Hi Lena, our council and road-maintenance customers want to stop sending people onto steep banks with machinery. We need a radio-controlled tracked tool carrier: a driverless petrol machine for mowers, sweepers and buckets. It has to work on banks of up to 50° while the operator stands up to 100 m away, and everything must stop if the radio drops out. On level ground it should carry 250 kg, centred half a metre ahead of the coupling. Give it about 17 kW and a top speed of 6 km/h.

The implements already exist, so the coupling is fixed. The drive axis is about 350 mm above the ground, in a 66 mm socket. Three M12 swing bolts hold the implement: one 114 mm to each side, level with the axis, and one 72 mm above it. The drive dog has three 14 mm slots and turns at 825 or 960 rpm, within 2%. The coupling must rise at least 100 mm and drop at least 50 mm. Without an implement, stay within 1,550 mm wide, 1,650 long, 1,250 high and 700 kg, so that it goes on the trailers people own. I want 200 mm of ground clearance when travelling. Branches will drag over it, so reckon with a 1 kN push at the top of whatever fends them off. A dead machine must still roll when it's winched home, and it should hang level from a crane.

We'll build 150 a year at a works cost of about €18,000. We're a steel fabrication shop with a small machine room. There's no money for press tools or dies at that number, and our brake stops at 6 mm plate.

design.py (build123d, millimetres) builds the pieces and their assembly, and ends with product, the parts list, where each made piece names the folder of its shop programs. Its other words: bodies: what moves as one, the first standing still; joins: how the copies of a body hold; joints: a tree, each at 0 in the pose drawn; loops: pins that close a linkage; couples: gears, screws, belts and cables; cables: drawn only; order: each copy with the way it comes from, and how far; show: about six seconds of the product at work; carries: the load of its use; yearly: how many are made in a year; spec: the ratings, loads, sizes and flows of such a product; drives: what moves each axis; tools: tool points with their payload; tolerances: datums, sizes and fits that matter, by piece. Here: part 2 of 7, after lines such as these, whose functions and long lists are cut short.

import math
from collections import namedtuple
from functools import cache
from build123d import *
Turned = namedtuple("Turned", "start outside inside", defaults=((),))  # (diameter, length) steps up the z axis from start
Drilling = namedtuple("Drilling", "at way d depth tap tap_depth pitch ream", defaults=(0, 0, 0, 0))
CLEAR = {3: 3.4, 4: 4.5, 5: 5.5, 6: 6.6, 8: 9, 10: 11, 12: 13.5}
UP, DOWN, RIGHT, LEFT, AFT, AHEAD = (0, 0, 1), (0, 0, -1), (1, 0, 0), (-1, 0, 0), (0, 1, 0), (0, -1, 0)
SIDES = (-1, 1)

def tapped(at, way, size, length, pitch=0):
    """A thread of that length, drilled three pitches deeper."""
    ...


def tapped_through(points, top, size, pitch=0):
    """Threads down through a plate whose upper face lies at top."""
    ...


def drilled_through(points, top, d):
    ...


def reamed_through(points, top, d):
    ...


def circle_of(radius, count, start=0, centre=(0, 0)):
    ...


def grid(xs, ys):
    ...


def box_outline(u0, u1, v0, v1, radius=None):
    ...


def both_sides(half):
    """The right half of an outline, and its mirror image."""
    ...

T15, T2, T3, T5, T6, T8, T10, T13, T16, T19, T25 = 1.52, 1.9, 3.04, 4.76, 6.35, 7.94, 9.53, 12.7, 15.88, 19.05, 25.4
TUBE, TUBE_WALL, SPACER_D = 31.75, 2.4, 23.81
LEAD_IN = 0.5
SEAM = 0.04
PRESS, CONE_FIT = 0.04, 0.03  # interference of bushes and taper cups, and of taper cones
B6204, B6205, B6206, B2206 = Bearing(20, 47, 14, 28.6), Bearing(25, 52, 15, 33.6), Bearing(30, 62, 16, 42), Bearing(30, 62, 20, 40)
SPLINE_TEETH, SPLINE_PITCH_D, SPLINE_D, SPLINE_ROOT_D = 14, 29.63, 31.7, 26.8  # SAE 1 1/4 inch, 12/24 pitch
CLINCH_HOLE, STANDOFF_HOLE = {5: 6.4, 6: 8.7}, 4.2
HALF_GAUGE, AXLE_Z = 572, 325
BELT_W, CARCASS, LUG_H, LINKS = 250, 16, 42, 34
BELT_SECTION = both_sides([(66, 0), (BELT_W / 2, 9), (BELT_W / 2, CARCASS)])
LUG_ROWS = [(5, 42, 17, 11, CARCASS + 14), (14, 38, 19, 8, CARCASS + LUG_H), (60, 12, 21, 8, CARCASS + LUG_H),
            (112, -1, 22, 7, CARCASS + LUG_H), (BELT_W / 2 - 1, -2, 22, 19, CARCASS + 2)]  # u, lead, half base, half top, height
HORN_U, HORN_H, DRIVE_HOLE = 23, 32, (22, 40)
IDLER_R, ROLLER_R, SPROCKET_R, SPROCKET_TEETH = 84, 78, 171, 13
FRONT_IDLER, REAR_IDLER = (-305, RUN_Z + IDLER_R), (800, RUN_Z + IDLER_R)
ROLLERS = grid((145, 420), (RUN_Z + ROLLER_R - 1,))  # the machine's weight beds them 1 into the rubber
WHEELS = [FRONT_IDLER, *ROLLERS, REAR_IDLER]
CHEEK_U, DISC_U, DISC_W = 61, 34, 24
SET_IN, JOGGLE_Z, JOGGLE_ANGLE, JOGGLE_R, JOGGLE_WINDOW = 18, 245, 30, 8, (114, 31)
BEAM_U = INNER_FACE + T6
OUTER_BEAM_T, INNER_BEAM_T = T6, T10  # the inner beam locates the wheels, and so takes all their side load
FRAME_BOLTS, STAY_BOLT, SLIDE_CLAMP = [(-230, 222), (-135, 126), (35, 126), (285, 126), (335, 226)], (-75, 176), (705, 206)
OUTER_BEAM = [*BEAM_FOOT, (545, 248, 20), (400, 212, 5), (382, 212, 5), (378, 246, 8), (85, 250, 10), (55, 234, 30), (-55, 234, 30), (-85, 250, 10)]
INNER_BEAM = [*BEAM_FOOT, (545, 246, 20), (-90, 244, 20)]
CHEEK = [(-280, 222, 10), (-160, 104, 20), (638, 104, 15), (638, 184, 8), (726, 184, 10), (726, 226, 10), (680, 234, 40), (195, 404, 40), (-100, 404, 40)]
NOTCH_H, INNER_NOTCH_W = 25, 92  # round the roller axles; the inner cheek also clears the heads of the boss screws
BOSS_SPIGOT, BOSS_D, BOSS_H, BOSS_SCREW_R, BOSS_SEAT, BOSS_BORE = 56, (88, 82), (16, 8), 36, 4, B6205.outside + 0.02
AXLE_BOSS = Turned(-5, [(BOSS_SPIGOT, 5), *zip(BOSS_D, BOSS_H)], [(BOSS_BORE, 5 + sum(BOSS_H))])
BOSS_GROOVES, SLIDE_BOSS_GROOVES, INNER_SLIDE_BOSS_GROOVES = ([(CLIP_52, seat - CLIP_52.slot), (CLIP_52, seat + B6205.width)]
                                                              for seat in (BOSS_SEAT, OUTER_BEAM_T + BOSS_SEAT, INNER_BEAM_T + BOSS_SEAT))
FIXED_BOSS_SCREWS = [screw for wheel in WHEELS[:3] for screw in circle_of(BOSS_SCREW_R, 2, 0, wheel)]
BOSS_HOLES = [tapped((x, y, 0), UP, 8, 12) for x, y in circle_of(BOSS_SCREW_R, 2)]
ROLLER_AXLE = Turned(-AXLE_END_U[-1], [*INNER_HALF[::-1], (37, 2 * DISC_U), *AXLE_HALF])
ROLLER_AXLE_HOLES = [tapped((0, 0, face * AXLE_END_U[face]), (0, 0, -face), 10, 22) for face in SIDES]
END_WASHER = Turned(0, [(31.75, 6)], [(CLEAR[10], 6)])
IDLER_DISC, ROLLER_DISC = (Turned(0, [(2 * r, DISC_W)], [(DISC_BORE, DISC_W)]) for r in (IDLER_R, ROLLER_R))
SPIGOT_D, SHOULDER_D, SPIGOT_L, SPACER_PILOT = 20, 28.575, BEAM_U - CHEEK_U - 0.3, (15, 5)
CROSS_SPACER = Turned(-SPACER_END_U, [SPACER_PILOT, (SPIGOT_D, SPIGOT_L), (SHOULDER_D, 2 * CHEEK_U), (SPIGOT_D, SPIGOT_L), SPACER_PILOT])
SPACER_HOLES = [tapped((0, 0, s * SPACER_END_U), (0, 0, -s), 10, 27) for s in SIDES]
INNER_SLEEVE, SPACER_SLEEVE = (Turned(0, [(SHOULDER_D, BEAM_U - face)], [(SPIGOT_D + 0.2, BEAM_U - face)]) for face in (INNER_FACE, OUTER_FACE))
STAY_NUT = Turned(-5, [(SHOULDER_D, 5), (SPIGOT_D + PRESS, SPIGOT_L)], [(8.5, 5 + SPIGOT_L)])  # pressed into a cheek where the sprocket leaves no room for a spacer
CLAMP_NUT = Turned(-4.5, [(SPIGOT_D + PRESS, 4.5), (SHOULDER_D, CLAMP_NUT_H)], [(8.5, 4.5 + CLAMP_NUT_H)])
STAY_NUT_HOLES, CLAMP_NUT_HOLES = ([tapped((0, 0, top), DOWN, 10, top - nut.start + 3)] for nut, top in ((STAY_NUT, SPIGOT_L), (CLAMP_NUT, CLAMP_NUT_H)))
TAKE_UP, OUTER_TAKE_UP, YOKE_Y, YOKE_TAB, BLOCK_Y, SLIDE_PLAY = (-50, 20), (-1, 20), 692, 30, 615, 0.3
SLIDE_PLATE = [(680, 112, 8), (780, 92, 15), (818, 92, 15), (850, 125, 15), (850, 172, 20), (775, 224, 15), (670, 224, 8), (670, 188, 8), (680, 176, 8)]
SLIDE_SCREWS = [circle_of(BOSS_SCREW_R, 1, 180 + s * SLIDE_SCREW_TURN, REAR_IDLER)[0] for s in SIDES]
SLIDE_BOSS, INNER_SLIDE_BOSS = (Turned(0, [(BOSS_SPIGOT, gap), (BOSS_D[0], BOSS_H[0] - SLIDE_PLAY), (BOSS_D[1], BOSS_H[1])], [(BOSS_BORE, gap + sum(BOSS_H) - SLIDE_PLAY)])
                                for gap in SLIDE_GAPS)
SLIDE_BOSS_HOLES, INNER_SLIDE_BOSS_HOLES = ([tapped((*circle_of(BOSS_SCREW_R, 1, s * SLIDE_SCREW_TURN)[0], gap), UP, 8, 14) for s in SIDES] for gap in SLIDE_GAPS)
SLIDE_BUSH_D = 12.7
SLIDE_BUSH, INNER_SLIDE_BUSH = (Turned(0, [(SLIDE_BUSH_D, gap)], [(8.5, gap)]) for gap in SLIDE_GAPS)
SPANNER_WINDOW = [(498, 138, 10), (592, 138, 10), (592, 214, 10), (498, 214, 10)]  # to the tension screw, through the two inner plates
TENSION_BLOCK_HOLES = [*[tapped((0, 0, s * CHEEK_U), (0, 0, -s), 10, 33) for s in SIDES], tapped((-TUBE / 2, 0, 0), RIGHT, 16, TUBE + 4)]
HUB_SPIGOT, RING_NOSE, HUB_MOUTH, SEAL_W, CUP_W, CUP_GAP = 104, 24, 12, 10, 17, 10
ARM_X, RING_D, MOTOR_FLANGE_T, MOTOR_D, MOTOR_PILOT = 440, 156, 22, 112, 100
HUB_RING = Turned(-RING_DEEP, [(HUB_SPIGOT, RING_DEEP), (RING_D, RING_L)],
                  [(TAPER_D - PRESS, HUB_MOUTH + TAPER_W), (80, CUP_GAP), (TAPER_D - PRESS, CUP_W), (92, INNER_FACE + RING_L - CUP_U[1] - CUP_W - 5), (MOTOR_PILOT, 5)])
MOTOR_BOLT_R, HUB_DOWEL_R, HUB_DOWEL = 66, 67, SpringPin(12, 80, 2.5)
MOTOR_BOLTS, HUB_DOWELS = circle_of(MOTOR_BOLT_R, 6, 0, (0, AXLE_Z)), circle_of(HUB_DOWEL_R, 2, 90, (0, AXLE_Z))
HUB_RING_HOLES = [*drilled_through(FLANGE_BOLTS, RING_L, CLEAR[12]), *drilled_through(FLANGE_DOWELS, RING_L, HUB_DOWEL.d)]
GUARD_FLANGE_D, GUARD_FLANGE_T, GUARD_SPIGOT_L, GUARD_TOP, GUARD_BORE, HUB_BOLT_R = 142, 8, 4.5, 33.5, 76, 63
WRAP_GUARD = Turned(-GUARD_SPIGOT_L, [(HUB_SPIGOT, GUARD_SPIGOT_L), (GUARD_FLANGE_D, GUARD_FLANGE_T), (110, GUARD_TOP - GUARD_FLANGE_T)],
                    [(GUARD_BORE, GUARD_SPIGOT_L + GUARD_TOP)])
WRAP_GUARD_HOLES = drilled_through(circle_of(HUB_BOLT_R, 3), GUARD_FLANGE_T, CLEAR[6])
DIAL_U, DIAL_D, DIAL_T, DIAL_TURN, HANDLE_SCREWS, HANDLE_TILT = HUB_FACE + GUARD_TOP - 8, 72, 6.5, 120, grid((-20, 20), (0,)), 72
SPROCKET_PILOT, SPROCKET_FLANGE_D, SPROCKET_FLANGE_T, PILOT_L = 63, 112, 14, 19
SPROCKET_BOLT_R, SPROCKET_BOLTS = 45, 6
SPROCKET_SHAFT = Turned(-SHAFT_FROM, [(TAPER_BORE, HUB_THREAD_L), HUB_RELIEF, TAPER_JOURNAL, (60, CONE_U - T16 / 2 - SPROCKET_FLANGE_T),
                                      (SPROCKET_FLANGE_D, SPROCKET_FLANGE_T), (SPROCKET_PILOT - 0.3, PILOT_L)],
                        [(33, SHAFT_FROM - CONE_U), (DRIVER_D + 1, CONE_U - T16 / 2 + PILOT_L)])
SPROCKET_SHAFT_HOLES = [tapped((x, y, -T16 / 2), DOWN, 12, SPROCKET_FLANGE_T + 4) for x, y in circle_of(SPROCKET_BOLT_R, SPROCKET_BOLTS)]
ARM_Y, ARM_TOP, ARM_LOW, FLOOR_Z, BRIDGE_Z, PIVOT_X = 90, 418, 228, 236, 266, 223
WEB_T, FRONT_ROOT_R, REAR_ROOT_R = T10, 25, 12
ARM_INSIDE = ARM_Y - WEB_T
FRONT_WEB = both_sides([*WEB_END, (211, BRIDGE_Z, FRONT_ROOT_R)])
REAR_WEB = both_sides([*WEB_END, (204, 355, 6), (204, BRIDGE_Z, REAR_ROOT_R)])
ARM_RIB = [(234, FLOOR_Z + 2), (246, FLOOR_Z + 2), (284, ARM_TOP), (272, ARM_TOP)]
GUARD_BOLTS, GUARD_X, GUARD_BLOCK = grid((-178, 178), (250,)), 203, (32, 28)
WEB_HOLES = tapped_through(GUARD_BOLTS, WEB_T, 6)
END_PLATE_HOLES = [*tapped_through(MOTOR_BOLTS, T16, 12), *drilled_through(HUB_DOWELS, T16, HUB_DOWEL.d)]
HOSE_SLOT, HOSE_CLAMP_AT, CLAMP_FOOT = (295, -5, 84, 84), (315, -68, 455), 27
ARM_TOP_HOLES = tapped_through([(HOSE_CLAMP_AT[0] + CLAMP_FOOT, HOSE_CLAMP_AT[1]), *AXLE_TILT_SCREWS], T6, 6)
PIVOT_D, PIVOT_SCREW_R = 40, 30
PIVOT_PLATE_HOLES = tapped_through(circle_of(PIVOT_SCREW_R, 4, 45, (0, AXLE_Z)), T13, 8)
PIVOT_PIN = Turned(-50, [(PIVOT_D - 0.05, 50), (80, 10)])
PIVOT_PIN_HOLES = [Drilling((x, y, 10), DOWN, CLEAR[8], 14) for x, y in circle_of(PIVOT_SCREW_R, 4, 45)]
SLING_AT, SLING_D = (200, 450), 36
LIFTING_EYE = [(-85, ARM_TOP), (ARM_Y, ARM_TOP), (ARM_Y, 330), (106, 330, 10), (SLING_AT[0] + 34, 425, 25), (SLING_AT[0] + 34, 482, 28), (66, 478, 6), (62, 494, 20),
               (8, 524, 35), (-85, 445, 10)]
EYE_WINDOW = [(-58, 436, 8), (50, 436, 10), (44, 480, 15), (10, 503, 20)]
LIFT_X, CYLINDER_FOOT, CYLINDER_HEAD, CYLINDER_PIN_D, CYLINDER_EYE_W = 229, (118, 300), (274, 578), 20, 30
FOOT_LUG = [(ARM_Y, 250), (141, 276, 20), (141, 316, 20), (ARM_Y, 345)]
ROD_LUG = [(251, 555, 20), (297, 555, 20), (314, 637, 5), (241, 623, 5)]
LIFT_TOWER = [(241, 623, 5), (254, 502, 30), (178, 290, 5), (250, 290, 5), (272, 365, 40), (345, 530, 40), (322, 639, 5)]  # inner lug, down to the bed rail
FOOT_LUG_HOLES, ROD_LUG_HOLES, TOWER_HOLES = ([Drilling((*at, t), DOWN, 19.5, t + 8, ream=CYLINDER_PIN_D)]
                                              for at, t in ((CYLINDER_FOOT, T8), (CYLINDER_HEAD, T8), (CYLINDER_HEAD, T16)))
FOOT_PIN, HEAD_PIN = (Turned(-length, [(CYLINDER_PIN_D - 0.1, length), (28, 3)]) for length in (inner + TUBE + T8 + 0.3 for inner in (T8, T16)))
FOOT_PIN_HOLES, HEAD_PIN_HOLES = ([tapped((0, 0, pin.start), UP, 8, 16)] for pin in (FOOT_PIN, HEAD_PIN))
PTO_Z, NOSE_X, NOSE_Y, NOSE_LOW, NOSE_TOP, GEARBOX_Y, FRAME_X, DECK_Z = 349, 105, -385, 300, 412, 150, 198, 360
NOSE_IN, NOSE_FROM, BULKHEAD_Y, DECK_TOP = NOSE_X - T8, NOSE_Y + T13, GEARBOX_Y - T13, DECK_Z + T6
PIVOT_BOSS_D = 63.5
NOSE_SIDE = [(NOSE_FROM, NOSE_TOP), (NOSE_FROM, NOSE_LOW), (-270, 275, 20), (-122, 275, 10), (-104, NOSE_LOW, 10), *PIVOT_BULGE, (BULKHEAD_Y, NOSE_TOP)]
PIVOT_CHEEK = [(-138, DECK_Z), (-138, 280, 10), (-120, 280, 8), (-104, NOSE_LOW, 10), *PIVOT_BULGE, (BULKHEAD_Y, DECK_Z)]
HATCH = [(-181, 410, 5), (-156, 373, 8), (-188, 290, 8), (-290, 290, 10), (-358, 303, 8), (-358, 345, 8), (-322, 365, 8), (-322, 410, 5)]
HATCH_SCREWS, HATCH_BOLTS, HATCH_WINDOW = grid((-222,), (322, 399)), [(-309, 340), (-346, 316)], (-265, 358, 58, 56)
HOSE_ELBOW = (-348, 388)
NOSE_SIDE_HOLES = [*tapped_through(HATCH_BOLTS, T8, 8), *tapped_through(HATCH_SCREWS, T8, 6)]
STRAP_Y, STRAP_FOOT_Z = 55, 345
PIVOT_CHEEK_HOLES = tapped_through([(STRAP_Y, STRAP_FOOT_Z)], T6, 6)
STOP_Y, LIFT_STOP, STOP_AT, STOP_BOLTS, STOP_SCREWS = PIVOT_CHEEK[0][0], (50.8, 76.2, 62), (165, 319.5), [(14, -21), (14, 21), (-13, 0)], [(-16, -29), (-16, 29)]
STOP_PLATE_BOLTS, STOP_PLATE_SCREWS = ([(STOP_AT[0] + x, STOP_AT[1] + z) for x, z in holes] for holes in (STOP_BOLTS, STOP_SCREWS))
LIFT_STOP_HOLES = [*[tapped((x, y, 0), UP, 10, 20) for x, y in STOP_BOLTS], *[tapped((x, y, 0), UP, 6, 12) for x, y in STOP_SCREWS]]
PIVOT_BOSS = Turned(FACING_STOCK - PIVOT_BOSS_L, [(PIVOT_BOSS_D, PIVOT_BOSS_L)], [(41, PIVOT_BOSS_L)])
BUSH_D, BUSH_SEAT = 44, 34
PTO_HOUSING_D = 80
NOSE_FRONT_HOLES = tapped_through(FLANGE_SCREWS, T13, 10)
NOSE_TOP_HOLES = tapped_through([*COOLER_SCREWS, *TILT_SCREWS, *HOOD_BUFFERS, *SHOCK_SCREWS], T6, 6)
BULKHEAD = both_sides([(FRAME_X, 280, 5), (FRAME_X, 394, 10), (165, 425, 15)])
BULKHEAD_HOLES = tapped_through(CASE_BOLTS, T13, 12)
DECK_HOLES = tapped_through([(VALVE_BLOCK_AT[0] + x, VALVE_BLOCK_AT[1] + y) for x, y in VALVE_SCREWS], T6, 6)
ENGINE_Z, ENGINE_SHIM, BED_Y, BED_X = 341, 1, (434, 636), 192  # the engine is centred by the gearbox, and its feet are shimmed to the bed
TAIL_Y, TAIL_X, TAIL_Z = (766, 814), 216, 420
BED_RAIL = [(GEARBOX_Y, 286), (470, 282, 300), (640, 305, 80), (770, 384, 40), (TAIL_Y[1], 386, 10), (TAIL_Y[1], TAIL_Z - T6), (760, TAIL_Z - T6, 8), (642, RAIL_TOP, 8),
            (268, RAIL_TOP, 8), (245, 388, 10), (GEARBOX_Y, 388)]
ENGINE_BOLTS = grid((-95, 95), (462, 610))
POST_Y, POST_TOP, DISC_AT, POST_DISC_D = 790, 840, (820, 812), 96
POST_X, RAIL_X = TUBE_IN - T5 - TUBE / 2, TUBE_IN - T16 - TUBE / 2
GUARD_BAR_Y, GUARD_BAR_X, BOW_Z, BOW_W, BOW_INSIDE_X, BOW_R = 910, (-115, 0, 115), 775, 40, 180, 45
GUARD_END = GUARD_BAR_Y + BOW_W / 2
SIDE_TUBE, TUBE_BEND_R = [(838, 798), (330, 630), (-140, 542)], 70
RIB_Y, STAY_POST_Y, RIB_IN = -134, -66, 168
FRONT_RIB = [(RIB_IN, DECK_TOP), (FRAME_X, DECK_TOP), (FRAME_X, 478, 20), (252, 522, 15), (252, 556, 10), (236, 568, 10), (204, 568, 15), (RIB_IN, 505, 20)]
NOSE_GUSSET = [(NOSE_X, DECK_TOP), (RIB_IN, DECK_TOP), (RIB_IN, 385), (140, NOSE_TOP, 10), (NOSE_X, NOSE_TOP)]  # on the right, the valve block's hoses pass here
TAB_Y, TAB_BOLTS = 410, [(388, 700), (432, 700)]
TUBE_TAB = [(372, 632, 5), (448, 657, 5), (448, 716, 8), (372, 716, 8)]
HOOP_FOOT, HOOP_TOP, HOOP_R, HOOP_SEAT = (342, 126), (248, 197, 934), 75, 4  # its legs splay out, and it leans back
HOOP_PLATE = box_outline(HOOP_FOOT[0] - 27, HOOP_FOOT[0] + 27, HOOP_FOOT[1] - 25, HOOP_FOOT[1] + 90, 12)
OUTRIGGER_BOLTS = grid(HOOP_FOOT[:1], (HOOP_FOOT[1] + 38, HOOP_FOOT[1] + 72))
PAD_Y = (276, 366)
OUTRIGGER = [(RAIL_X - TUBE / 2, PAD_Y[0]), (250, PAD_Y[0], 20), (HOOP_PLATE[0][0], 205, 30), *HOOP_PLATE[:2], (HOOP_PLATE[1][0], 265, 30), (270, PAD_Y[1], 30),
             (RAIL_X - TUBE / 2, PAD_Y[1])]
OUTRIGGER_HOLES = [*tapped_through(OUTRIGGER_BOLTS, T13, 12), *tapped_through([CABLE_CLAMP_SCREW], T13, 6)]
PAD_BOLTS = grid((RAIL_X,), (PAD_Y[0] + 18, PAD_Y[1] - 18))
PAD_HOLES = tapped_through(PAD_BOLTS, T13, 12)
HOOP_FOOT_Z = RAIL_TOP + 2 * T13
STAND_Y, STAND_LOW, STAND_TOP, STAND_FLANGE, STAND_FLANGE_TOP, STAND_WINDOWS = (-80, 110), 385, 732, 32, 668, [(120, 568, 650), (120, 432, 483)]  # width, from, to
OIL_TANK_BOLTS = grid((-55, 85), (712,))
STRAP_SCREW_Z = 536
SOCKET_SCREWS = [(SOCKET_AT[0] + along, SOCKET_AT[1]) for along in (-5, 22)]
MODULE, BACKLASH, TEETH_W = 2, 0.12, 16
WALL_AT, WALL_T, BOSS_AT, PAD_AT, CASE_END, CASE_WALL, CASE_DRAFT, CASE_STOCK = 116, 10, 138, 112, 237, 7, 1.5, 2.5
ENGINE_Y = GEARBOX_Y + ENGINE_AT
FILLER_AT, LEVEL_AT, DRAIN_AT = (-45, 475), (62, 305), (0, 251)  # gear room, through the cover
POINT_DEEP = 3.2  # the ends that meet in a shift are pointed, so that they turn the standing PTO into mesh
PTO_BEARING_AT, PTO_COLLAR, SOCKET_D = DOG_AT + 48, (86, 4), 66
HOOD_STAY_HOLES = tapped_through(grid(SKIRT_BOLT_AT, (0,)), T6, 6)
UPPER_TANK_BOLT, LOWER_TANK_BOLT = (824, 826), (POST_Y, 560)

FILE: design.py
# The exhaust pipe runs through the silencer into its front chamber; the gas comes back through the baffle and leaves downward
SILENCER_AT, SILENCER_Y, SILENCER_D, EXHAUST_WALL, BAFFLE_Y = (-148, 510), (195, 365), 76.2, 1.59, 285
EXHAUST_PIPE_Y, TAIL_PIPE_Y, TAIL_PIPE_Z, EXHAUST_GASKET_T = (240, ENGINE_Y - 1), 340, (285, 480), 1
EXHAUST_FLANGE, EXHAUST_BOLTS = both_sides([(14, -26, 20), (42, -9, 8), (42, 9, 8), (14, 26, 20)]), grid((-30, 30), (0,))
SILENCER_BOSS, SILENCER_BOSS_HOLES, BOSS_HOLE = Turned(-18, [(12.7, 18)]), [tapped((0, 0, 0), DOWN, 5, 11)], 13
# The silencer is wrapped by its guard, and a perforated shield stands between its end and the battery, the cables and the lift hoses
GUARD_SCREW_Y = (245, 325)
SHIELD, SHIELD_Y = (-194, -102, 452, 568), 181
# A closed bright shield, with air on both sides, keeps its heat off the gear case
CASE_SHIELD_X, CASE_SHIELD_Y = 45, (190, 384)
SHIELD_BOSSES = grid((-22, 22), (0,))
SHIELD_SCREWS = [(SILENCER_AT[0] + x, SILENCER_AT[1]) for x, _ in SHIELD_BOSSES]
# Combustion air: rain cap, corrugated hose, cyclone cleaner, and a clamped rubber elbow down onto the engine's throttle body
RAIN_CAP_AT, RAIN_CAP_D, RAIN_CAP_TURN = (-114, 287, 860), 104, 35
AIR_FILTER_AT, AIR_FILTER_D, AIR_FILTER_Y = (52, 808), 104, (228, 362)
THROTTLE_Y, AIR_STUB, AIR_BORE, AIR_HOSE_D, AIR_BEND_R, AIR_GRIP = 432, 45, 39, 53, 45, 22
THROTTLE_TOP, FILTER_OUTLET_Y = AIR_FILTER_AT[1] - AIR_BEND_R, THROTTLE_Y - AIR_BEND_R
BRACKET_X, FILTER_PAD_BOLTS, FILTER_LUG_BOLTS = -16, grid((312, 344), (796,)), grid((454,), (660, 688))
FILTER_BRACKET = [(296, 780, 10), (296, 812, 10), (372, 812, 20), (470, 712, 20), (470, 644, 10), (438, 644, 10), (428, 700, 20), (350, 780, 20)]

# ---- Electrics
# YTX15L, 130 over its posts. It leans outward in two cradles, so that its posts are reached under the hood's skirt
BATTERY, BATTERY_AT, BATTERY_TILT, BATTERY_LID, CRADLE_Y = (87, 175, 122), (-151, 50.7, 383.5), 15, 12, (-10, 100)
BATTERY_PLACE = Pos(BATTERY_AT) * Rot(0, -BATTERY_TILT, 0)
BOX_X, BOX_Y, BOX_Z = (-235, -152), (272, 480), (745, 868)
BOX_MID = (sum(BOX_Y) / 2, sum(BOX_Z) / 2)
PANEL_SCREWS = grid((BOX_Y[0] + 10, BOX_Y[1] - 10), (BOX_Z[0] + 10, BOX_Z[1] - 10))
PANEL_POST_L = BOX_X[1] - BOX_X[0] - T15
PANEL_POST = Turned(0, [(9.52, PANEL_POST_L)])
PANEL_POST_HOLES = [tapped((0, 0, 0), UP, 4, 11), tapped((0, 0, PANEL_POST_L), DOWN, 4, 11)]
BOARD, BOARD_AT, BOARD_LIFT = (170, 108, 2), BOX_MID, 8
BOARD_SCREWS = grid((-80, 0, 80), (-49, 49))
DISPLAY, DISPLAY_AT, SCREEN, KEYPAD = (100, 94, 18), (342, 804), (0, 14, 76, 50), (0, -28, 76, 24)
DISPLAY_SCREWS = grid((-40, 40), (-34, 34))
KEY_PLATE, KEY_PLATE_AT, SWITCH_Z, SWITCH_D = (58, 110), (432, 807), (782, 838), 22  # 22 mm panel switches
KEY_RIVETS = grid((KEY_PLATE_AT[0] - 21,), (KEY_PLATE_AT[1] - 46, KEY_PLATE_AT[1] + 46))
BOX_ROOF, ROOF_GAP = (-246, BOX_X[1], 300, 478), 6  # a sun roof on two spacers, under the beacon
ROOF_Z = BOX_Z[1] + ROOF_GAP
BOX_BOLTS, BEACON_AT = grid((-190, -168), (TAB_Y,)), (-186, 405)
BEACON_SCREWS = grid((BEACON_AT[0],), (BEACON_AT[1] - 54, BEACON_AT[1] + 54))
BOX_GLANDS, BOX_GLAND_D, BOX_DRAIN_AT, BOX_DRAIN_D = grid((-200,), (305, 347)), 25, (-172, 326), 12
# The beacon stands on a foam ring, and its lead is gripped by a grommet; the display lies on a foam frame round its hole and its screws
BEACON_GASKET, BEACON_HOLE, DISPLAY_GASKET = (36, 56), 9, (96, 84)
GASKET_W, GASKET_T, GASKET_GAP = 5, 3, 2  # foam; the box's rim squeezes it by a third when the panel lies on its posts
BOARD_PLUGS = {"drives": (-79, 0, 3), "key": (-48, 9, 3), "can": (0, -38, 3), "inputs": (0, 40, 3), "outputs": (68, 47, 3), "beacon": (-37, 9, 3)}
MAST_Y, MAST_TOP = 365, 928
HARNESS_D, TIE_ALONG, TIE_TURN, TIE_BAND = 14, (100, 365), 30, (4.8, 1.3)  # the harness is tied under the left side tube, this far from its rear end
AERIAL_SCREWS, RECEIVER_SCREWS = grid((168, 188), (916,)), grid((186,), (805, 880))


# ---- Features that many pieces share
BASE = (Align.CENTER, Align.CENTER, Align.MIN)
HANGING = (Align.CENTER, Align.CENTER, Align.MAX)


def outline(corners, on=Plane.XY):
    """A sketch through (u, v) or (u, v, radius) corners."""
    with BuildSketch() as sketch:
        Polygon(*[c[:2] for c in corners], align=None)
        for u, v, radius in (c for c in corners if len(c) == 3):
            fillet(sketch.vertices().sort_by_distance((u, v, 0))[0], radius)
    face = sketch.sketch.face()
    return on * (face if face.normal_at().Z > 0 else -face)


def centred(u, v, width, height, radius=None):
    return box_outline(u - width / 2, u + width / 2, v - height / 2, v + height / 2, radius)


def half_section(sizes, lead_in=LEAD_IN):
    """The (r, z) corners of a turned piece, up the outside and down the bore, with its edges chamfered."""
    def wall(steps):
        z, points = sizes.start, []
        for d, length in steps:
            points += [(d / 2, z), (d / 2, z + length)]
            z += length
        return points

    outside = wall(sizes.outside)
    inside = wall(sizes.inside)[::-1] or [(0, outside[-1][1]), (0, sizes.start)]
    ring = outside + inside
    ring, section = [Vector(*p) for p in ring], []
    for before, corner, after in zip(ring[-1:] + ring, ring, ring[1:] + ring[:1]):
        into, out = corner - before, after - corner
        if corner.X and into.cross(out).Z > 0 and min(into.length, out.length) > 1.5 * lead_in:
            section += [corner - into.normalized() * lead_in, corner + out.normalized() * lead_in]
        else:
            section.append(corner)
    return [(p.X, p.Y) for p in section]


def spin(section):
    revolve(outline(section, Plane.XZ), Axis.Z)


def pierce(points, d, on=Plane.XY, reach=120):
    """Round holes right through, square to a plane."""
    with Locations(*[on.location * Pos(u, v) for u, v in points]):
        Cylinder(d / 2, 2 * reach, mode=Mode.SUBTRACT)


def sink(points, d, face, depth):
    """Flat-bottomed recesses from the face at that height; a negative depth goes down."""
    with Locations(*[(u, v, face) for u, v in points]):
        Cylinder(d / 2, abs(depth), align=BASE if depth > 0 else HANGING, mode=Mode.SUBTRACT)


def lead_in(points, d, face, size, angle=90):
    """A chamfer, size wide, round the mouth of a bore that opens upward."""
    with Locations(*[(u, v, face) for u, v in points]):
        Cone(d / 2 - 1, d / 2 + size, (size + 1) / math.tan(math.radians(angle / 2)), align=HANGING, mode=Mode.SUBTRACT)


def drill(holes):
    """Drilled holes with their points; threads stand at the major diameter."""
    tools = []
    for hole in holes:
        radius, axis = (hole.ream or hole.d) / 2, Plane(hole.at, z_dir=hole.way)
        mouth = [(hole.tap / 2, 0), (hole.tap / 2, hole.tap_depth), (radius, hole.tap_depth)] if hole.tap else [(radius, 0)]
        section = [(0, 0), *mouth, (radius, hole.depth), (0, hole.depth + 0.6 * radius)]
        tools.append(Solid.revolve(Face(Wire.make_polygon([axis.from_local_coords((r, 0, z)) for r, z in section])), 360, Axis(hole.at, hole.way)))
    if tools:
        add(tools, mode=Mode.SUBTRACT)


def window(corners, on=Plane.XY, reach=60):
    extrude(outline(corners, on), amount=reach, both=True, mode=Mode.SUBTRACT)


def block(x0, x1, y0, y1, z0, z1, radius=None, mode=Mode.ADD):
    extrude(outline(box_outline(x0, x1, y0, y1, radius), Plane.XY.offset(z0)), amount=z1 - z0, mode=mode)


def rod(d, start, end, mode=Mode.ADD):
    way = Vector(end) - Vector(start)
    with Locations(Plane(start, z_dir=way)):
        Cylinder(d / 2, way.length, align=BASE, mode=mode)


def hub_keyway(bore, key):
    reach = bore / 2 + key.hub_depth
    block(-reach if -1 in key.sides else 0, reach, -key.width / 2, key.width / 2, -700, 700, mode=Mode.SUBTRACT)


def shaft_keyways(keys):
    for key, z, d in keys:
        for s in key.sides:
            floor = Plane((s * (d / 2 - key.shaft_depth), 0, z), UP, (s, 0, 0))
            extrude(outline(centred(0, 0, key.length, key.width, key.width / 2 - 0.01), floor), amount=key.height, mode=Mode.SUBTRACT)


def cut_teeth(count, start, width):
    """The gaps of an involute spur gear, with a tooth on +x."""
    pitch_r, pressure = MODULE * count / 2, math.radians(20)
    base, root, tip = pitch_r * math.cos(pressure), pitch_r - 1.25 * MODULE, pitch_r + MODULE + 0.3

    def flank(r, side):
        roll = math.acos(min(base / r, 1))
        angle = math.pi / (2 * count) + BACKLASH / (2 * pitch_r) + math.tan(roll) - roll - math.tan(pressure) + pressure
        return r * math.cos(angle), side * r * math.sin(angle)

    radii = [root, *([base] if base > root + 0.3 else []), pitch_r - 0.4 * MODULE, pitch_r + 0.3 * MODULE, tip]
    gap = [*[flank(r, -1) for r in radii[::-1]], *[flank(r, 1) for r in radii]]
    turns = [math.tau * (k + 0.5) / count for k in range(count)]
    teeth = Wire.make_polygon([(x * math.cos(a) - y * math.sin(a), x * math.sin(a) + y * math.cos(a), start) for a in turns for x, y in gap])
    add(Solid.extrude(Face(Wire.make_circle(tip + 2, Plane.XY.offset(start)), [teeth]), (0, 0, width)), mode=Mode.SUBTRACT)


def point_teeth(count, face, way):
    """A 90 degree V along each gap leaves a ridge on the end of each tooth; way is 1 if that face looks up the axis."""
    inner, outer, top = MODULE * (count / 2 - 1), MODULE * (count / 2 + 1.5), POINT_DEEP + 0.5
    with BuildPart(mode=Mode.PRIVATE) as cutter:
        revolve(outline([(0, -POINT_DEEP), (top, 0.5), (0, 0.5)], Plane.YZ), Axis.Z, 180)
        extrude(outline([(0, -POINT_DEEP), (top, 0.5), (-top, 0.5)], Plane.YZ), amount=outer - inner)
    with Locations(Plane((0, 0, face), RIGHT, (0, 0, way))):
        with PolarLocations(inner, count, 180 / count):
            add(cutter.part, mode=Mode.SUBTRACT)


def staggered(corners, pitch, margin):
    """The centres of a mesh's holes inside a convex outline."""
    ring = [Vector(*c[:2]) for c in corners]
    middle = sum(ring, Vector()) / len(ring)
    sides, reach = [(a, (b - a).normalized()) for a, b in zip(ring, ring[1:] + ring[:1])], math.ceil(max((p - middle).length for p in ring) / pitch / 0.866)
    spots = [middle + Vector((i + j % 2 / 2) * pitch, j * pitch * 0.866) for i in range(-reach, reach + 1) for j in range(-reach, reach + 1)]
    return [(p.X, p.Y) for p in spots if all(way.cross(p - a).Z * math.copysign(1, way.cross(middle - a).Z) > margin for a, way in sides)]


def perforate(corners, d, pitch, on=Plane.XY, margin=9, keep=()):
    """Staggered holes, clear of the points in keep."""
    pierce([p for p in staggered(corners, pitch, margin) if all(math.dist(p, k) > 11 for k in keep)], d, on, reach=3)


def normal_of(facet):
    return sum(((b - facet[0]).cross(c - facet[0]) for b, c in zip(facet[1:], facet[2:])), Vector()).normalized()


def facing_out(facet, inside):
    facet = [Vector(p) for p in facet]
    return facet if normal_of(facet).dot(facet[0] - Vector(inside)) > 0 else facet[::-1]


def strip(section, on, v0, v1):
    """The facets of a bent strip: section is its outer line on a plane."""
    return [[on.from_local_coords(p) for p in ((*a, v0), (*b, v0), (*b, v1), (*a, v1))] for a, b in zip(section, section[1:])]


def fold(facets, t, radius, neighbours=(), folds=None, holes=None):
    """Folded sheet under facets that run anticlockwise seen from outside. Edges on a neighbour are left as weld seams; holes lists each facet's inner wires."""
    folds = folds or [(k, k + 1) for k in range(len(facets) - 1)]
    every, solids, edges = [*facets, *neighbours], [], {}
    for i, facet in enumerate(facets):
        normal, lines = normal_of(facet), []
        for k, (a, b) in enumerate(zip(facet, facet[1:] + facet[:1])):
            way, back = (b - a).normalized(), 0
            for j, other in enumerate(every):
                spans = sorted((p - a).dot(way) for p in other if way.cross(p - a).length < 0.01)
                if j != i and len(spans) > 1 and min(spans[-1], (b - a).length) - max(spans[0], 0) > 1:
                    turn = math.radians(normal.get_angle(normal_of(other)))
                    convex = normal.cross(normal_of(other)).dot(way) > 0
                    if (i, j) in folds or (j, i) in folds:
                        back, edges[i, j] = (radius + t * convex) * math.tan(turn / 2), (k, turn, convex)
                    else:
                        back = t * convex * math.tan(turn / 2) + SEAM
            lines.append((a + normal.cross(way) * back, way))
        corners = [p + u * ((q - p).cross(v).dot(normal) / u.cross(v).dot(normal)) for (p, u), (q, v) in zip(lines[-1:] + lines, lines)]
        edges[i] = corners
        solids.append(Solid.extrude(Face(Wire.make_polygon(corners), holes[i] if holes else ()), -normal * t))
    for i, j in folds:
        (k, turn, convex), normal = edges[i, j], normal_of(facets[i])
        a, b = (edges[i] * 2)[k:k + 2]
        way = (b - a).normalized()
        spans = sorted((p - a).dot(way) for p in (edges[j] * 2)[edges[j, i][0]:][:2])
        a, b = a + way * max(spans[0], 0), a + way * min(spans[1], (b - a).length)
        end = Face(Wire.make_polygon([a, b, b - normal * t, a - normal * t]))
        hinge = Axis(a - normal * (radius + t), way) if convex else Axis(a + normal * radius, -way)
        solids.append(Solid.revolve(end, math.degrees(turn), hinge))
    add(solids)


def plate(corners, t, holes=(), drilled=(), windows=()):
    """A flat plate on z = 0; holes are (points, diameter)."""
    with BuildPart() as piece:
        extrude(outline(corners), amount=t)
        for points, d in holes:
            pierce(points, d)
        for corners in windows:
            window(corners)
        drill(drilled)
    return piece.part


def circlip_grooves(grooves):
    """Each is (circlip, height of the groove's lower flank)."""
    for clip, z in grooves:
        sink([(0, 0)], clip.groove, z, clip.slot)


def turned(sizes, drilled=(), keys=(), grooves=()):
    with BuildPart() as piece:
        spin(half_section(sizes))
        circlip_grooves(grooves)
        shaft_keyways(keys)
        drill(drilled)
    return piece.part


def box_tube(width, height, length):
    with BuildPart() as tube:
        with BuildSketch():
            RectangleRounded(width, height, 2 * TUBE_WALL)
            RectangleRounded(width - 2 * TUBE_WALL, height - 2 * TUBE_WALL, TUBE_WALL, mode=Mode.SUBTRACT)
        extrude(amount=length)
    return tube.part


def bent_tube(points, radius):
    with BuildPart() as tube:
        with BuildLine() as path:
            FilletPolyline(*points, radius=radius)
        with BuildSketch(Plane(points[0], z_dir=Vector(points[1]) - Vector(points[0]))):
            Circle(TUBE / 2)
            Circle(TUBE / 2 - TUBE_WALL, mode=Mode.SUBTRACT)
        sweep(path=path.wire())
    return tube.part


# ---- Track units
BELT_WHEELS = [(FRONT_IDLER, IDLER_R), (REAR_IDLER, IDLER_R), ((0, AXLE_Z), SPROCKET_R)]
BELT_NORMALS = [(math.atan2(b[1] - a[1], b[0] - a[0]) - math.acos((ra - rb) / math.dist(a, b))) % math.tau
                for (a, ra), (b, rb) in zip(BELT_WHEELS, BELT_WHEELS[1:] + BELT_WHEELS[:1])]


def on_wheel(k, angle, height):
    (y, z), radius = BELT_WHEELS[k % 3]
    return Vector(0, y + (radius + height) * math.cos(angle), z + (radius + height) * math.sin(angle))


BELT_WRAPS = [(BELT_NORMALS[k] - BELT_NORMALS[k - 1]) % math.tau for k in range(3)]
BELT_ARCS = [wrap * (radius + CARCASS / 2) for wrap, (_, radius) in zip(BELT_WRAPS, BELT_WHEELS)]
BELT_RUNS = [(on_wheel(k + 1, BELT_NORMALS[k], 0) - on_wheel(k, BELT_NORMALS[k], 0)).length for k in range(3)]
BELT_L = sum(BELT_ARCS) + sum(BELT_RUNS)
BELT_PITCH = BELT_L / LINKS
BELT_APEX = sum(BELT_ARCS[:2]) + sum(BELT_RUNS[:2]) + (math.pi / 2 - BELT_NORMALS[1]) * (SPROCKET_R + CARCASS / 2)


def on_belt(u, along, height):
    """The point that lies so far along the belt from the sprocket's top, and so high over its running face."""
    along = (along + BELT_APEX) % BELT_L
    for k in range(3):
        if along <= BELT_ARCS[k]:
            return on_wheel(k, BELT_NORMALS[k - 1] + BELT_WRAPS[k] * along / BELT_ARCS[k], height) + Vector(u, 0, 0)
        along -= BELT_ARCS[k]
        if along <= BELT_RUNS[k] or k == 2:
            a, b = on_wheel(k, BELT_NORMALS[k], height), on_wheel(k + 1, BELT_NORMALS[k], height)
            return a + (b - a) * (along / BELT_RUNS[k]) + Vector(u, 0, 0)
        along -= BELT_RUNS[k]


def belt_block(along, rows, foot):
    """A lug or horn through rows of (u, lead, half base, half top, height)."""
    return Solid.make_loft([Wire.make_polygon([on_belt(u, along + lead + s, h) for s, h in ((-base, foot), (base, foot), (top, high), (-top, high))])
                            for u, lead, base, top, high in rows], ruled=True)


@cache
def make_belt():
    with BuildPart() as belt:
        with BuildLine() as path:
            for k in range(3):
                ThreePointArc(*[on_wheel(k, BELT_NORMALS[k - 1] + BELT_WRAPS[k] * f, 0) for f in (0, 0.5, 1)])
                Line(on_wheel(k, BELT_NORMALS[k], 0), on_wheel(k + 1, BELT_NORMALS[k], 0))
        start = on_wheel(0, BELT_NORMALS[2], 0)
        outward = (on_wheel(0, BELT_NORMALS[2], 1) - start).normalized()
        sweep(outline(BELT_SECTION, Plane(start, RIGHT, Vector(RIGHT).cross(outward))), path=path.wire())
        links = [k * BELT_PITCH for k in range(LINKS)]
        lugs = [belt_block(at + BELT_PITCH * (0.3 + s / 4), [(s * u, *rest) for u, *rest in LUG_ROWS], CARCASS - 3) for at in links for s in SIDES]
        horns = [belt_block(at + BELT_PITCH / 2, [(s * (HORN_U - 8), 0, 19, 8, -HORN_H), (s * (HORN_U + 8), 0, 19, 8, -HORN_H)], 3) for at in links for s in SIDES]
        add([*lugs, *horns])
        half_u, half_s = DRIVE_HOLE[0] / 2, DRIVE_HOLE[1] / 2
        add([belt_block(at, [(s * half_u, 0, half_s, half_s - 8, CARCASS + 2) for s in SIDES], -4) for at in links], mode=Mode.SUBTRACT)
    return belt.part


TENSION_BLOCK_AT = (BLOCK_Y, REAR_IDLER[1])
BOSS_SCREW_HOLE = CLEAR[8] - 0.5
INNER_BEAM_HOLES = drilled_through(FIXED_BOSS_SCREWS, INNER_BEAM_T, BOSS_SCREW_HOLE)


def beam_plate(corners, t, travel, holes=(), drilled=(), windows=()):
    """The rear boss and its two bushes slide in one opening."""
    (y, z), half, bush = REAR_IDLER, BOSS_SPIGOT / 2 + 0.15, SLIDE_BUSH_D / 2 + 0.15
    front, rear = SLIDE_SCREWS[0][0] + travel[0] - bush, y + travel[1] + half
    slot = [(front, z - half, bush - 0.5), (rear, z - half, half - 0.5), (rear, z + half, half - 0.5), (front, z + half, bush - 0.5)]
    screws = [(FRAME_BOLTS, SPACER_PILOT[0] + 0.2), ([STAY_BOLT, SLIDE_CLAMP], CLEAR[10]), (WHEELS[:3], BOSS_SPIGOT + 0.3)]
    return plate(corners, t, [*screws, *holes], drilled, [slot, *windows])


@cache
def make_outer_beam_plate():
    return beam_plate(OUTER_BEAM, OUTER_BEAM_T, OUTER_TAKE_UP, [(FIXED_BOSS_SCREWS, BOSS_SCREW_HOLE)])


@cache
def make_inner_beam_plate():
    return beam_plate(INNER_BEAM, INNER_BEAM_T, TAKE_UP, [([TENSION_BLOCK_AT], 28)], INNER_BEAM_HOLES, [SPANNER_WINDOW])


HUB_BOLTS = circle_of(HUB_BOLT_R, 3, 90, (0, AXLE_Z))
OUTER_CHEEK_HOLES = reamed_through([STAY_BOLT, SLIDE_CLAMP], T5, SPIGOT_D)
INNER_CHEEK_HOLES = [*drilled_through(MOTOR_BOLTS, T19, CLEAR[12]), *drilled_through([TENSION_BLOCK_AT], T19, CLEAR[10]), *tapped_through([SLIDE_CLAMP], T19, 10),
                     *drilled_through(HUB_DOWELS, T19, HUB_DOWEL.d), *reamed_through([STAY_BOLT], T19, SPIGOT_D)]


def cheek_plate(t, notch, drilled, holes=(), windows=()):
    notches = [box_outline(y - notch / 2, y + notch / 2, 40, z + NOTCH_H, NOTCH_H - 1) for y, z in ROLLERS]
    return plate(CHEEK, t, [(FRAME_BOLTS, SPIGOT_D + 0.3), ([(0, AXLE_Z)], HUB_SPIGOT + 0.3), *holes], drilled, [*notches, *windows])


@cache
def make_right_outer_cheek_plate():
    """The slope is cut away for the wrap guard. With that off, a key reaches the motor bolts through the cheek and the sprocket's windows."""
    holes = [([TENSION_BLOCK_AT], CLEAR[10]), ([bolt for bolt in MOTOR_BOLTS if bolt[1] > AXLE_Z - 1], CLEAR[12]), (HUB_BOLTS, CLINCH_HOLE[6])]
    relief = centred(0, AXLE_Z - GUARD_FLANGE_D / 2 - 2.6 + JOGGLE_WINDOW[1] / 2, *JOGGLE_WINDOW)
    shape = Pos(0, 0, -2 * SET_IN) * cheek_plate(3 * SET_IN, 2 * NOTCH_H, (), holes, [relief])
    knee = JOGGLE_Z + SET_IN / math.tan(math.radians(JOGGLE_ANGLE))
    with BuildPart() as cheek:
        with BuildLine(Plane.YZ.offset(-400)) as section:
            FilletPolyline((0, 0), (JOGGLE_Z, 0), (knee, -SET_IN), (500, -SET_IN), radius=[JOGGLE_R, JOGGLE_R + T5])
        skins = [skin for edge in section.edges() for skin in (Face.extrude(edge, (1200, 0, 0)) & shape).faces()]
        thicken(skins, T5, normal_override=UP)
        drill(OUTER_CHEEK_HOLES)
    return cheek.part


@cache
def make_left_outer_cheek_plate():
    return mirror(make_right_outer_cheek_plate(), Plane.XY.offset(T5 / 2))


@cache
def make_inner_cheek_plate():
    return cheek_plate(T19, INNER_NOTCH_W, INNER_CHEEK_HOLES, windows=[SPANNER_WINDOW])


@cache
def make_axle_boss():
    return turned(AXLE_BOSS, BOSS_HOLES, grooves=BOSS_GROOVES)


@cache
def make_roller_axle():
    return turned(ROLLER_AXLE, ROLLER_AXLE_HOLES)


@cache
def make_idler_disc():
    return turned(IDLER_DISC)


@cache
def make_roller_disc():
    return turned(ROLLER_DISC)


@cache
def make_end_washer():
    return turned(END_WASHER)


@cache
def make_cross_spacer():
    return turned(CROSS_SPACER, SPACER_HOLES)


@cache
def make_spacer_sleeve():
    return turned(SPACER_SLEEVE)


@cache
def make_inner_sleeve():
    return turned(INNER_SLEEVE)

@cache
def make_stay_nut():
    return turned(STAY_NUT, STAY_NUT_HOLES)


@cache
def make_clamp_nut():
    return turned(CLAMP_NUT, CLAMP_NUT_HOLES)


@cache
def make_slide_boss():
    return turned(SLIDE_BOSS, SLIDE_BOSS_HOLES, grooves=SLIDE_BOSS_GROOVES)


@cache
def make_slide_bush():
    return turned(SLIDE_BUSH)


@cache
def make_inner_slide_boss():
    return turned(INNER_SLIDE_BOSS, INNER_SLIDE_BOSS_HOLES, grooves=INNER_SLIDE_BOSS_GROOVES)


@cache
def make_inner_slide_bush():
    return turned(INNER_SLIDE_BUSH)


@cache
def make_slide_plate():
    yoke = centred(YOKE_Y + T19 / 2 - 0.4, REAR_IDLER[1], T19 + 1.2, YOKE_TAB + 0.4)  # wide enough for the thickest plate
    clamp = centred(SLIDE_CLAMP[0] - sum(TAKE_UP) / 2, SLIDE_CLAMP[1], TAKE_UP[1] - TAKE_UP[0] + CLEAR[10], CLEAR[10], 5)
    return plate(SLIDE_PLATE, T6, [([REAR_IDLER], B6205.outside + 0.6), (SLIDE_SCREWS, CLEAR[8] - 0.5)], windows=[yoke, clamp])


@cache
def make_tension_yoke():
    neck, end = BEAM_U - T6 - 0.2, BEAM_U - 0.3
    half = [(20, -28, 20), (neck, -21), (neck, -YOKE_TAB / 2), (end, -YOKE_TAB / 2), (end, YOKE_TAB / 2), (neck, YOKE_TAB / 2), (neck, 21), (20, 28, 20)]
    return plate(both_sides(half), T19)


@cache
def make_tension_block():
    with BuildPart() as nut:
        Box(TUBE, TUBE, 2 * CHEEK_U)
        drill(TENSION_BLOCK_HOLES)
    return nut.part


@cache
def make_sprocket():
    root, tip = SPROCKET_R - 0.2, SPROCKET_R + 13
    tooth = [(root, -4.6), (tip, -2.2), (tip, 2.2), (root, 4.6)]  # radius, degrees
    with BuildPart() as sprocket:
        with BuildSketch():
            Circle(root)
            with PolarLocations(0, SPROCKET_TEETH):
                add(outline([(root - 5, -14), *[(r * math.cos(math.radians(a)), r * math.sin(math.radians(a))) for r, a in tooth], (root - 5, 14)]))
        extrude(amount=T16 / 2, both=True)
        pierce([(0, 0)], SPROCKET_PILOT)
        pierce(circle_of(SPROCKET_BOLT_R, SPROCKET_BOLTS), CLEAR[12])
        pierce(circle_of(108, 6, 30), 86)
        pierce(circle_of(MOTOR_BOLT_R + 2, 6, 30), 20)  # ways for the key
    return sprocket.part


def spline(tip_d, play=0):
    """The corners of the motor's spline, with straight 30 degree flanks."""
    def flank(d, side):
        return complex(d / 2, side * (math.pi * SPLINE_PITCH_D / (4 * SPLINE_TEETH) + play + (SPLINE_PITCH_D - d) / 2 * math.tan(math.radians(30))))

    tooth = [flank(SPLINE_ROOT_D, -1), flank(tip_d, -1), flank(tip_d, 1), flank(SPLINE_ROOT_D, 1)]
    return [(p.real, p.imag) for turn in circle_of(1, SPLINE_TEETH) for p in [corner * complex(*turn) for corner in tooth]]


@cache
def make_sprocket_shaft():
    return turned(SPROCKET_SHAFT, SPROCKET_SHAFT_HOLES)


@cache
def make_hub_ring():
    return turned(HUB_RING, HUB_RING_HOLES)


@cache
def make_wrap_guard():
    return turned(WRAP_GUARD, WRAP_GUARD_HOLES)


@cache
def make_cap_handle():
    return plate(centred(0, 0, 66, 22, 4), T6, [(HANDLE_SCREWS, CLEAR[5])])


# ---- Axle
@cache
def make_front_web():
    return plate(FRONT_WEB, WEB_T, drilled=WEB_HOLES)


@cache
def make_rear_web():
    return plate(REAR_WEB, WEB_T, drilled=WEB_HOLES)


@cache
def make_axle_floor():
    return plate(centred(0, 0, 2 * (ARM_X - T16), 2 * ARM_INSIDE), T6, [(grid((-330, 0, 330), (0,)), 12)])


@cache
def make_bridge_plate():
    return plate(centred(0, 0, 2 * PIVOT_X, 2 * ARM_INSIDE), T6)


@cache
def make_arm_top():
    return plate(box_outline(PIVOT_X + T13, ARM_X - T16, -ARM_INSIDE, ARM_INSIDE), T6, drilled=ARM_TOP_HOLES, windows=[centred(*HOSE_SLOT, 15)])


@cache
def make_arm_end_plate():
    return plate(box_outline(-ARM_INSIDE, ARM_INSIDE, ARM_LOW, ARM_TOP), T16, [([(0, AXLE_Z)], MOTOR_D + 0.6)], END_PLATE_HOLES)


@cache
def make_pivot_plate():
    return plate(box_outline(-ARM_INSIDE, ARM_INSIDE, FLOOR_Z + T6, ARM_TOP), T13, [([(0, AXLE_Z)], PIVOT_D)], PIVOT_PLATE_HOLES)


@cache
def make_arm_rib():
    return plate(ARM_RIB, T6)


@cache
def make_lifting_eye():
    return plate(LIFTING_EYE, T10, [([SLING_AT], SLING_D)], windows=[EYE_WINDOW])


@cache
def make_foot_lug():
    return plate(FOOT_LUG, T8, drilled=FOOT_LUG_HOLES)


@cache
def make_belly_guard():
    y, z = ARM_Y + T3, FLOOR_Z - 3 - T3
    with BuildPart() as guard:
        fold(strip([(-y, BRIDGE_Z - 2), (-y, z), (y, z), (y, BRIDGE_Z - 2)], Plane.YZ, -GUARD_X, GUARD_X), T3, 4)
        pierce(GUARD_BOLTS, CLEAR[6], Plane.XZ)
    return guard.part


GUARD_BLOCK_HOLES = drilled_through(GUARD_BOLTS[1:], T13, CLEAR[6])


@cache
def make_guard_block():
    return plate(centred(GUARD_BOLTS[1][0], GUARD_BOLTS[1][1] - 2, *GUARD_BLOCK, 3), T13, drilled=GUARD_BLOCK_HOLES)


@cache
def make_pivot_pin():
    return turned(PIVOT_PIN, PIVOT_PIN_HOLES)


@cache
def make_foot_pin():
    return turned(FOOT_PIN, FOOT_PIN_HOLES)


@cache
def make_head_pin():
    return turned(HEAD_PIN, HEAD_PIN_HOLES)


# ---- Body frame
@cache
def make_nose_side():
    return plate(NOSE_SIDE, T8, [([(0, AXLE_Z)], PIVOT_BOSS_D + 0.3), ([HOSE_ELBOW], 22.5)], NOSE_SIDE_HOLES, [centred(*HATCH_WINDOW, 10)])


@cache
def make_nose_hatch():
    return plate(HATCH, T3, [(HATCH_BOLTS, CLEAR[8]), (HATCH_SCREWS, CLEAR[6])])


@cache
def make_nose_top():
    return plate(box_outline(-NOSE_IN, NOSE_IN, NOSE_FROM, BULKHEAD_Y), T6, drilled=NOSE_TOP_HOLES, windows=[centred(0, -165, 150, 110, 20)])


@cache
def make_nose_floor():
    return plate(box_outline(-NOSE_IN, NOSE_IN, NOSE_FROM, -40), T3, [([(0, -70)], 12)])


@cache
def make_nose_front():
    with BuildPart() as front:
        add(plate(box_outline(-NOSE_X, NOSE_X, NOSE_LOW, NOSE_TOP), T13, [([(0, PTO_Z)], PTO_HOUSING_D)], NOSE_FRONT_HOLES))
        sink([(0, PTO_Z)], PTO_COLLAR[0] + 0.1, T13, -PTO_COLLAR[1])
    return front.part


@cache
def make_bulkhead():
    return plate(BULKHEAD, T13, [([(0, PTO_Z)], 90), ([(-LEVEL_AT[0], LEVEL_AT[1])], 32)], BULKHEAD_HOLES)


@cache
def make_pivot_cheek():
    return plate(PIVOT_CHEEK, T6, [([(0, AXLE_Z)], PIVOT_BOSS_D + 0.3)], PIVOT_CHEEK_HOLES)


@cache
def make_deck():
    return plate(box_outline(NOSE_X, FRAME_X, PIVOT_CHEEK[0][0], BULKHEAD_Y), T6, drilled=DECK_HOLES)


@cache
def make_stop_plate():
    return plate(box_outline(NOSE_X, FRAME_X - T6, 282, DECK_Z), T6, [(STOP_PLATE_BOLTS, CLEAR[10]), (STOP_PLATE_SCREWS, CLEAR[6])])


@cache
def make_lift_stop():
    """It stands just clear of the axle when the nose is right down, and takes the body when the cylinders are unpinned"""
    with BuildPart() as stop:
        Box(*LIFT_STOP, align=BASE)
        drill(LIFT_STOP_HOLES)
    return stop.part


def on_battery(across, up):
    """The (x, z) of a point of the battery's section."""
    point = (BATTERY_PLACE * Pos(across, 0, up)).position
    return point.X, point.Z


@cache
def make_battery_stop():
    return plate(box_outline(-185, -120, DECK_TOP, 405), T6)


@cache
def make_battery_cradle():
    side = 1 - BATTERY[0] / 2
    seat = [on_battery(*corner) for corner in ((40, 0), (side, 0), (side, 14), (side - 9, 14), (side - 9, 0))]
    return plate([(-FRAME_X, DECK_TOP), (seat[0][0], DECK_TOP), *seat], T6)


@cache
def make_pivot_boss():
    with BuildPart() as boss:
        spin(half_section(PIVOT_BOSS))
        split(bisect_by=Plane.XY, keep=Keep.BOTTOM)
        sink([(0, 0)], BUSH_D - PRESS, 0, -BUSH_SEAT)
        lead_in([(0, 0)], BUSH_D - PRESS, 0, LEAD_IN)
    return boss.part


@cache
def make_bed_rail():
    return plate(BED_RAIL, T19)


@cache
def make_engine_bed():
    return plate(box_outline(-BED_X, BED_X, *BED_Y, 8), T5, [(ENGINE_BOLTS, CLEAR[10])], windows=[centred(0, sum(BED_Y) / 2, 130, 130, 30)])


@cache
def make_tail_plate():
    return plate(both_sides([(TAIL_X, TAIL_Y[0], 8), (TAIL_X, GUARD_END, BOW_R)]), T6)


@cache
def make_guard_bow():
    root, outside = POST_Y + TUBE / 2, POST_X + TUBE / 2
    return plate(both_sides([(BOW_INSIDE_X, GUARD_END - BOW_W, 12), (BOW_INSIDE_X, root), (outside, root), (outside, GUARD_END, BOW_R)]), T16)


@cache
def make_guard_bar():
    return box_tube(TUBE, TUBE, BOW_Z - TAIL_Z)


REAR_POST_HOLES = [Drilling((TUBE / 2, 0, LOWER_TANK_BOLT[1] - TAIL_Z), LEFT, 16, TUBE + 5)]
POST_SLEEVE = Turned(0, [(T16, TUBE)], [(CLEAR[10], TUBE)])  # welded in and dressed flush, so that the tank's bolt can't crush the post


@cache
def make_rear_post():
    with BuildPart() as post:
        add(box_tube(TUBE, TUBE, POST_TOP - TAIL_Z))
        drill(REAR_POST_HOLES)
    return post.part


@cache
def make_post_sleeve():
    return turned(POST_SLEEVE)


@cache
def make_post_disc():
    with BuildPart() as disc:
        with Locations(DISC_AT):
            Cylinder(POST_DISC_D / 2, T5, align=BASE)
        pierce([UPPER_TANK_BOLT], CLEAR[10])
    return disc.part


SIDE_TUBE_PATH = [(0, y, z) for y, z in SIDE_TUBE]
HOOP_PATH = both_sides([(*HOOP_FOOT, HOOP_FOOT_Z + HOOP_SEAT), HOOP_TOP])


@cache
def make_side_tube():
    return bent_tube(SIDE_TUBE_PATH, TUBE_BEND_R)


@cache
def make_hoop():
    return bent_tube(HOOP_PATH, HOOP_R)


@cache
def make_hoop_foot():
    """The leaning tube stands in its hole, and is welded from both sides."""
    foot, top = (Vector(p) for p in HOOP_PATH[:2])
    mouth = foot + (top - foot).normalized() * 6.1
    return plate(HOOP_PLATE, T13, [(OUTRIGGER_BOLTS, CLEAR[12]), ([(mouth.X, mouth.Y)], TUBE + 2)])


@cache
def make_outrigger():
    return plate(OUTRIGGER, T13, [(PAD_BOLTS, CLEAR[12])], OUTRIGGER_HOLES)


@cache
def make_outrigger_pad():
    return plate(box_outline(RAIL_X - TUBE / 2, RAIL_X + TUBE / 2, *PAD_Y), T13, drilled=PAD_HOLES)


def tube_height(y):
    """Of the side tube's axis, ahead of its bend."""
    (y0, z0), (y1, z1) = SIDE_TUBE[1:]
    return z0 + (z1 - z0) * (y - y0) / (y1 - y0)


@cache
def make_front_rib():
    return plate(FRONT_RIB, T6, windows=[centred(LIFT_X, tube_height(RIB_Y + T6 / 2), TUBE + 0.1, TUBE + 2.4, TUBE / 2)])


@cache
def make_nose_gusset():
    return plate(NOSE_GUSSET, T6)


@cache
def make_stay_post():
    """It straddles the side tube, and its slanted top carries the hood stay."""
    seat = [(x, (STAY.origin - STAY.z_dir * T6 - Vector(x, STAY_POST_Y, 0)).dot(STAY.z_dir) / STAY.z_dir.Z - 0.05) for x in (244, 226)]
    saddle = tube_height(STAY_POST_Y + T6) + 0.3
    return plate([(LIFT_X - 15, saddle + 11), (LIFT_X + 15, saddle + 11), *seat, (LIFT_X - 15, 600, 10)], T6, [([(LIFT_X, saddle)], TUBE)])


@cache
def make_hood_stay():
    return plate(box_outline(4, 106, -14, 14, 5), T6, drilled=HOOD_STAY_HOLES)


@cache
def make_rod_lug():
    return plate(ROD_LUG, T8, drilled=ROD_LUG_HOLES)


@cache
def make_lift_tower():
    return plate(LIFT_TOWER, T16, drilled=TOWER_HOLES)


@cache
def make_tube_tab():
    return plate(TUBE_TAB, T5, [(TAB_BOLTS, CLEAR[6])])


STAND_MID, STAND_HALF = sum(STAND_Y) / 2, (STAND_Y[1] - STAND_Y[0]) / 2


@cache
def make_tank_stand():
    face = NOSE_X + T3
    web = [(face, y, z) for y, z in box_outline(-STAND_HALF, STAND_HALF, STAND_LOW, STAND_TOP)]
    front, rear = ([(x, s * STAND_HALF, z) for x, z in box_outline(face - STAND_FLANGE, face, NOSE_TOP, STAND_FLANGE_TOP)] for s in SIDES)
    with BuildPart() as stand:
        fold([facing_out(f, (0, 0, 0)) for f in (front, web, rear)], T3, 4)
        for points, d in ((OIL_TANK_BOLTS, CLEAR[10]), ([(STRAP_Y, STRAP_SCREW_Z), *SOCKET_SCREWS], CLINCH_HOLE[6])):
            pierce([(STAND_MID - y, z) for y, z in points], d, Plane.YZ.offset(NOSE_X), 10)
        for width, low, high in STAND_WINDOWS:
            window(box_outline(-width / 2, width / 2, low, high, 20), Plane.YZ.offset(NOSE_X))
    return stand.part


# ---- Gearbox; the case, cover and adapter are drawn in (x, height), with z running back from the cover's front face.
# Its milled joint faces and the clutch screws get liquid sealant; a lip seal on the clutch's hub parts the two oil baths.
PARTING, GATE_Y, PUMP_CORED = WALL_AT + WALL_T / 2, 233, 76


def room_outline(circles, grow, z):
    """Two circles and their tangents."""
    ((_, low), r0), ((_, high), r1) = circles
    slope = math.asin((r0 - r1) / (high - low))
    r0, r1, across, up = r0 + grow, r1 + grow, math.cos(slope), math.sin(slope)
    with BuildSketch(Plane.XY.offset(z)) as sketch:
        with BuildLine():
            lower = ThreePointArc((-r0 * across, low + r0 * up), (0, low - r0), (r0 * across, low + r0 * up))
            upper = ThreePointArc((r1 * across, high + r1 * up), (0, high + r1), (-r1 * across, high + r1 * up))
            Line(lower @ 1, upper @ 0)
            Line(upper @ 1, lower @ 0)
        make_face()
    return sketch.sketch.face()


def cone(points, d, small_end, large_end, mode=Mode.ADD):
    """Drafted bosses, of diameter d at their small end."""
    height = abs(large_end - small_end)
    with Locations(*[Plane((x, y, large_end), z_dir=(0, 0, small_end - large_end)) for x, y in points]):
        Cone(d / 2 + height * math.tan(math.radians(CASE_DRAFT)), d / 2, height, align=BASE, mode=mode)
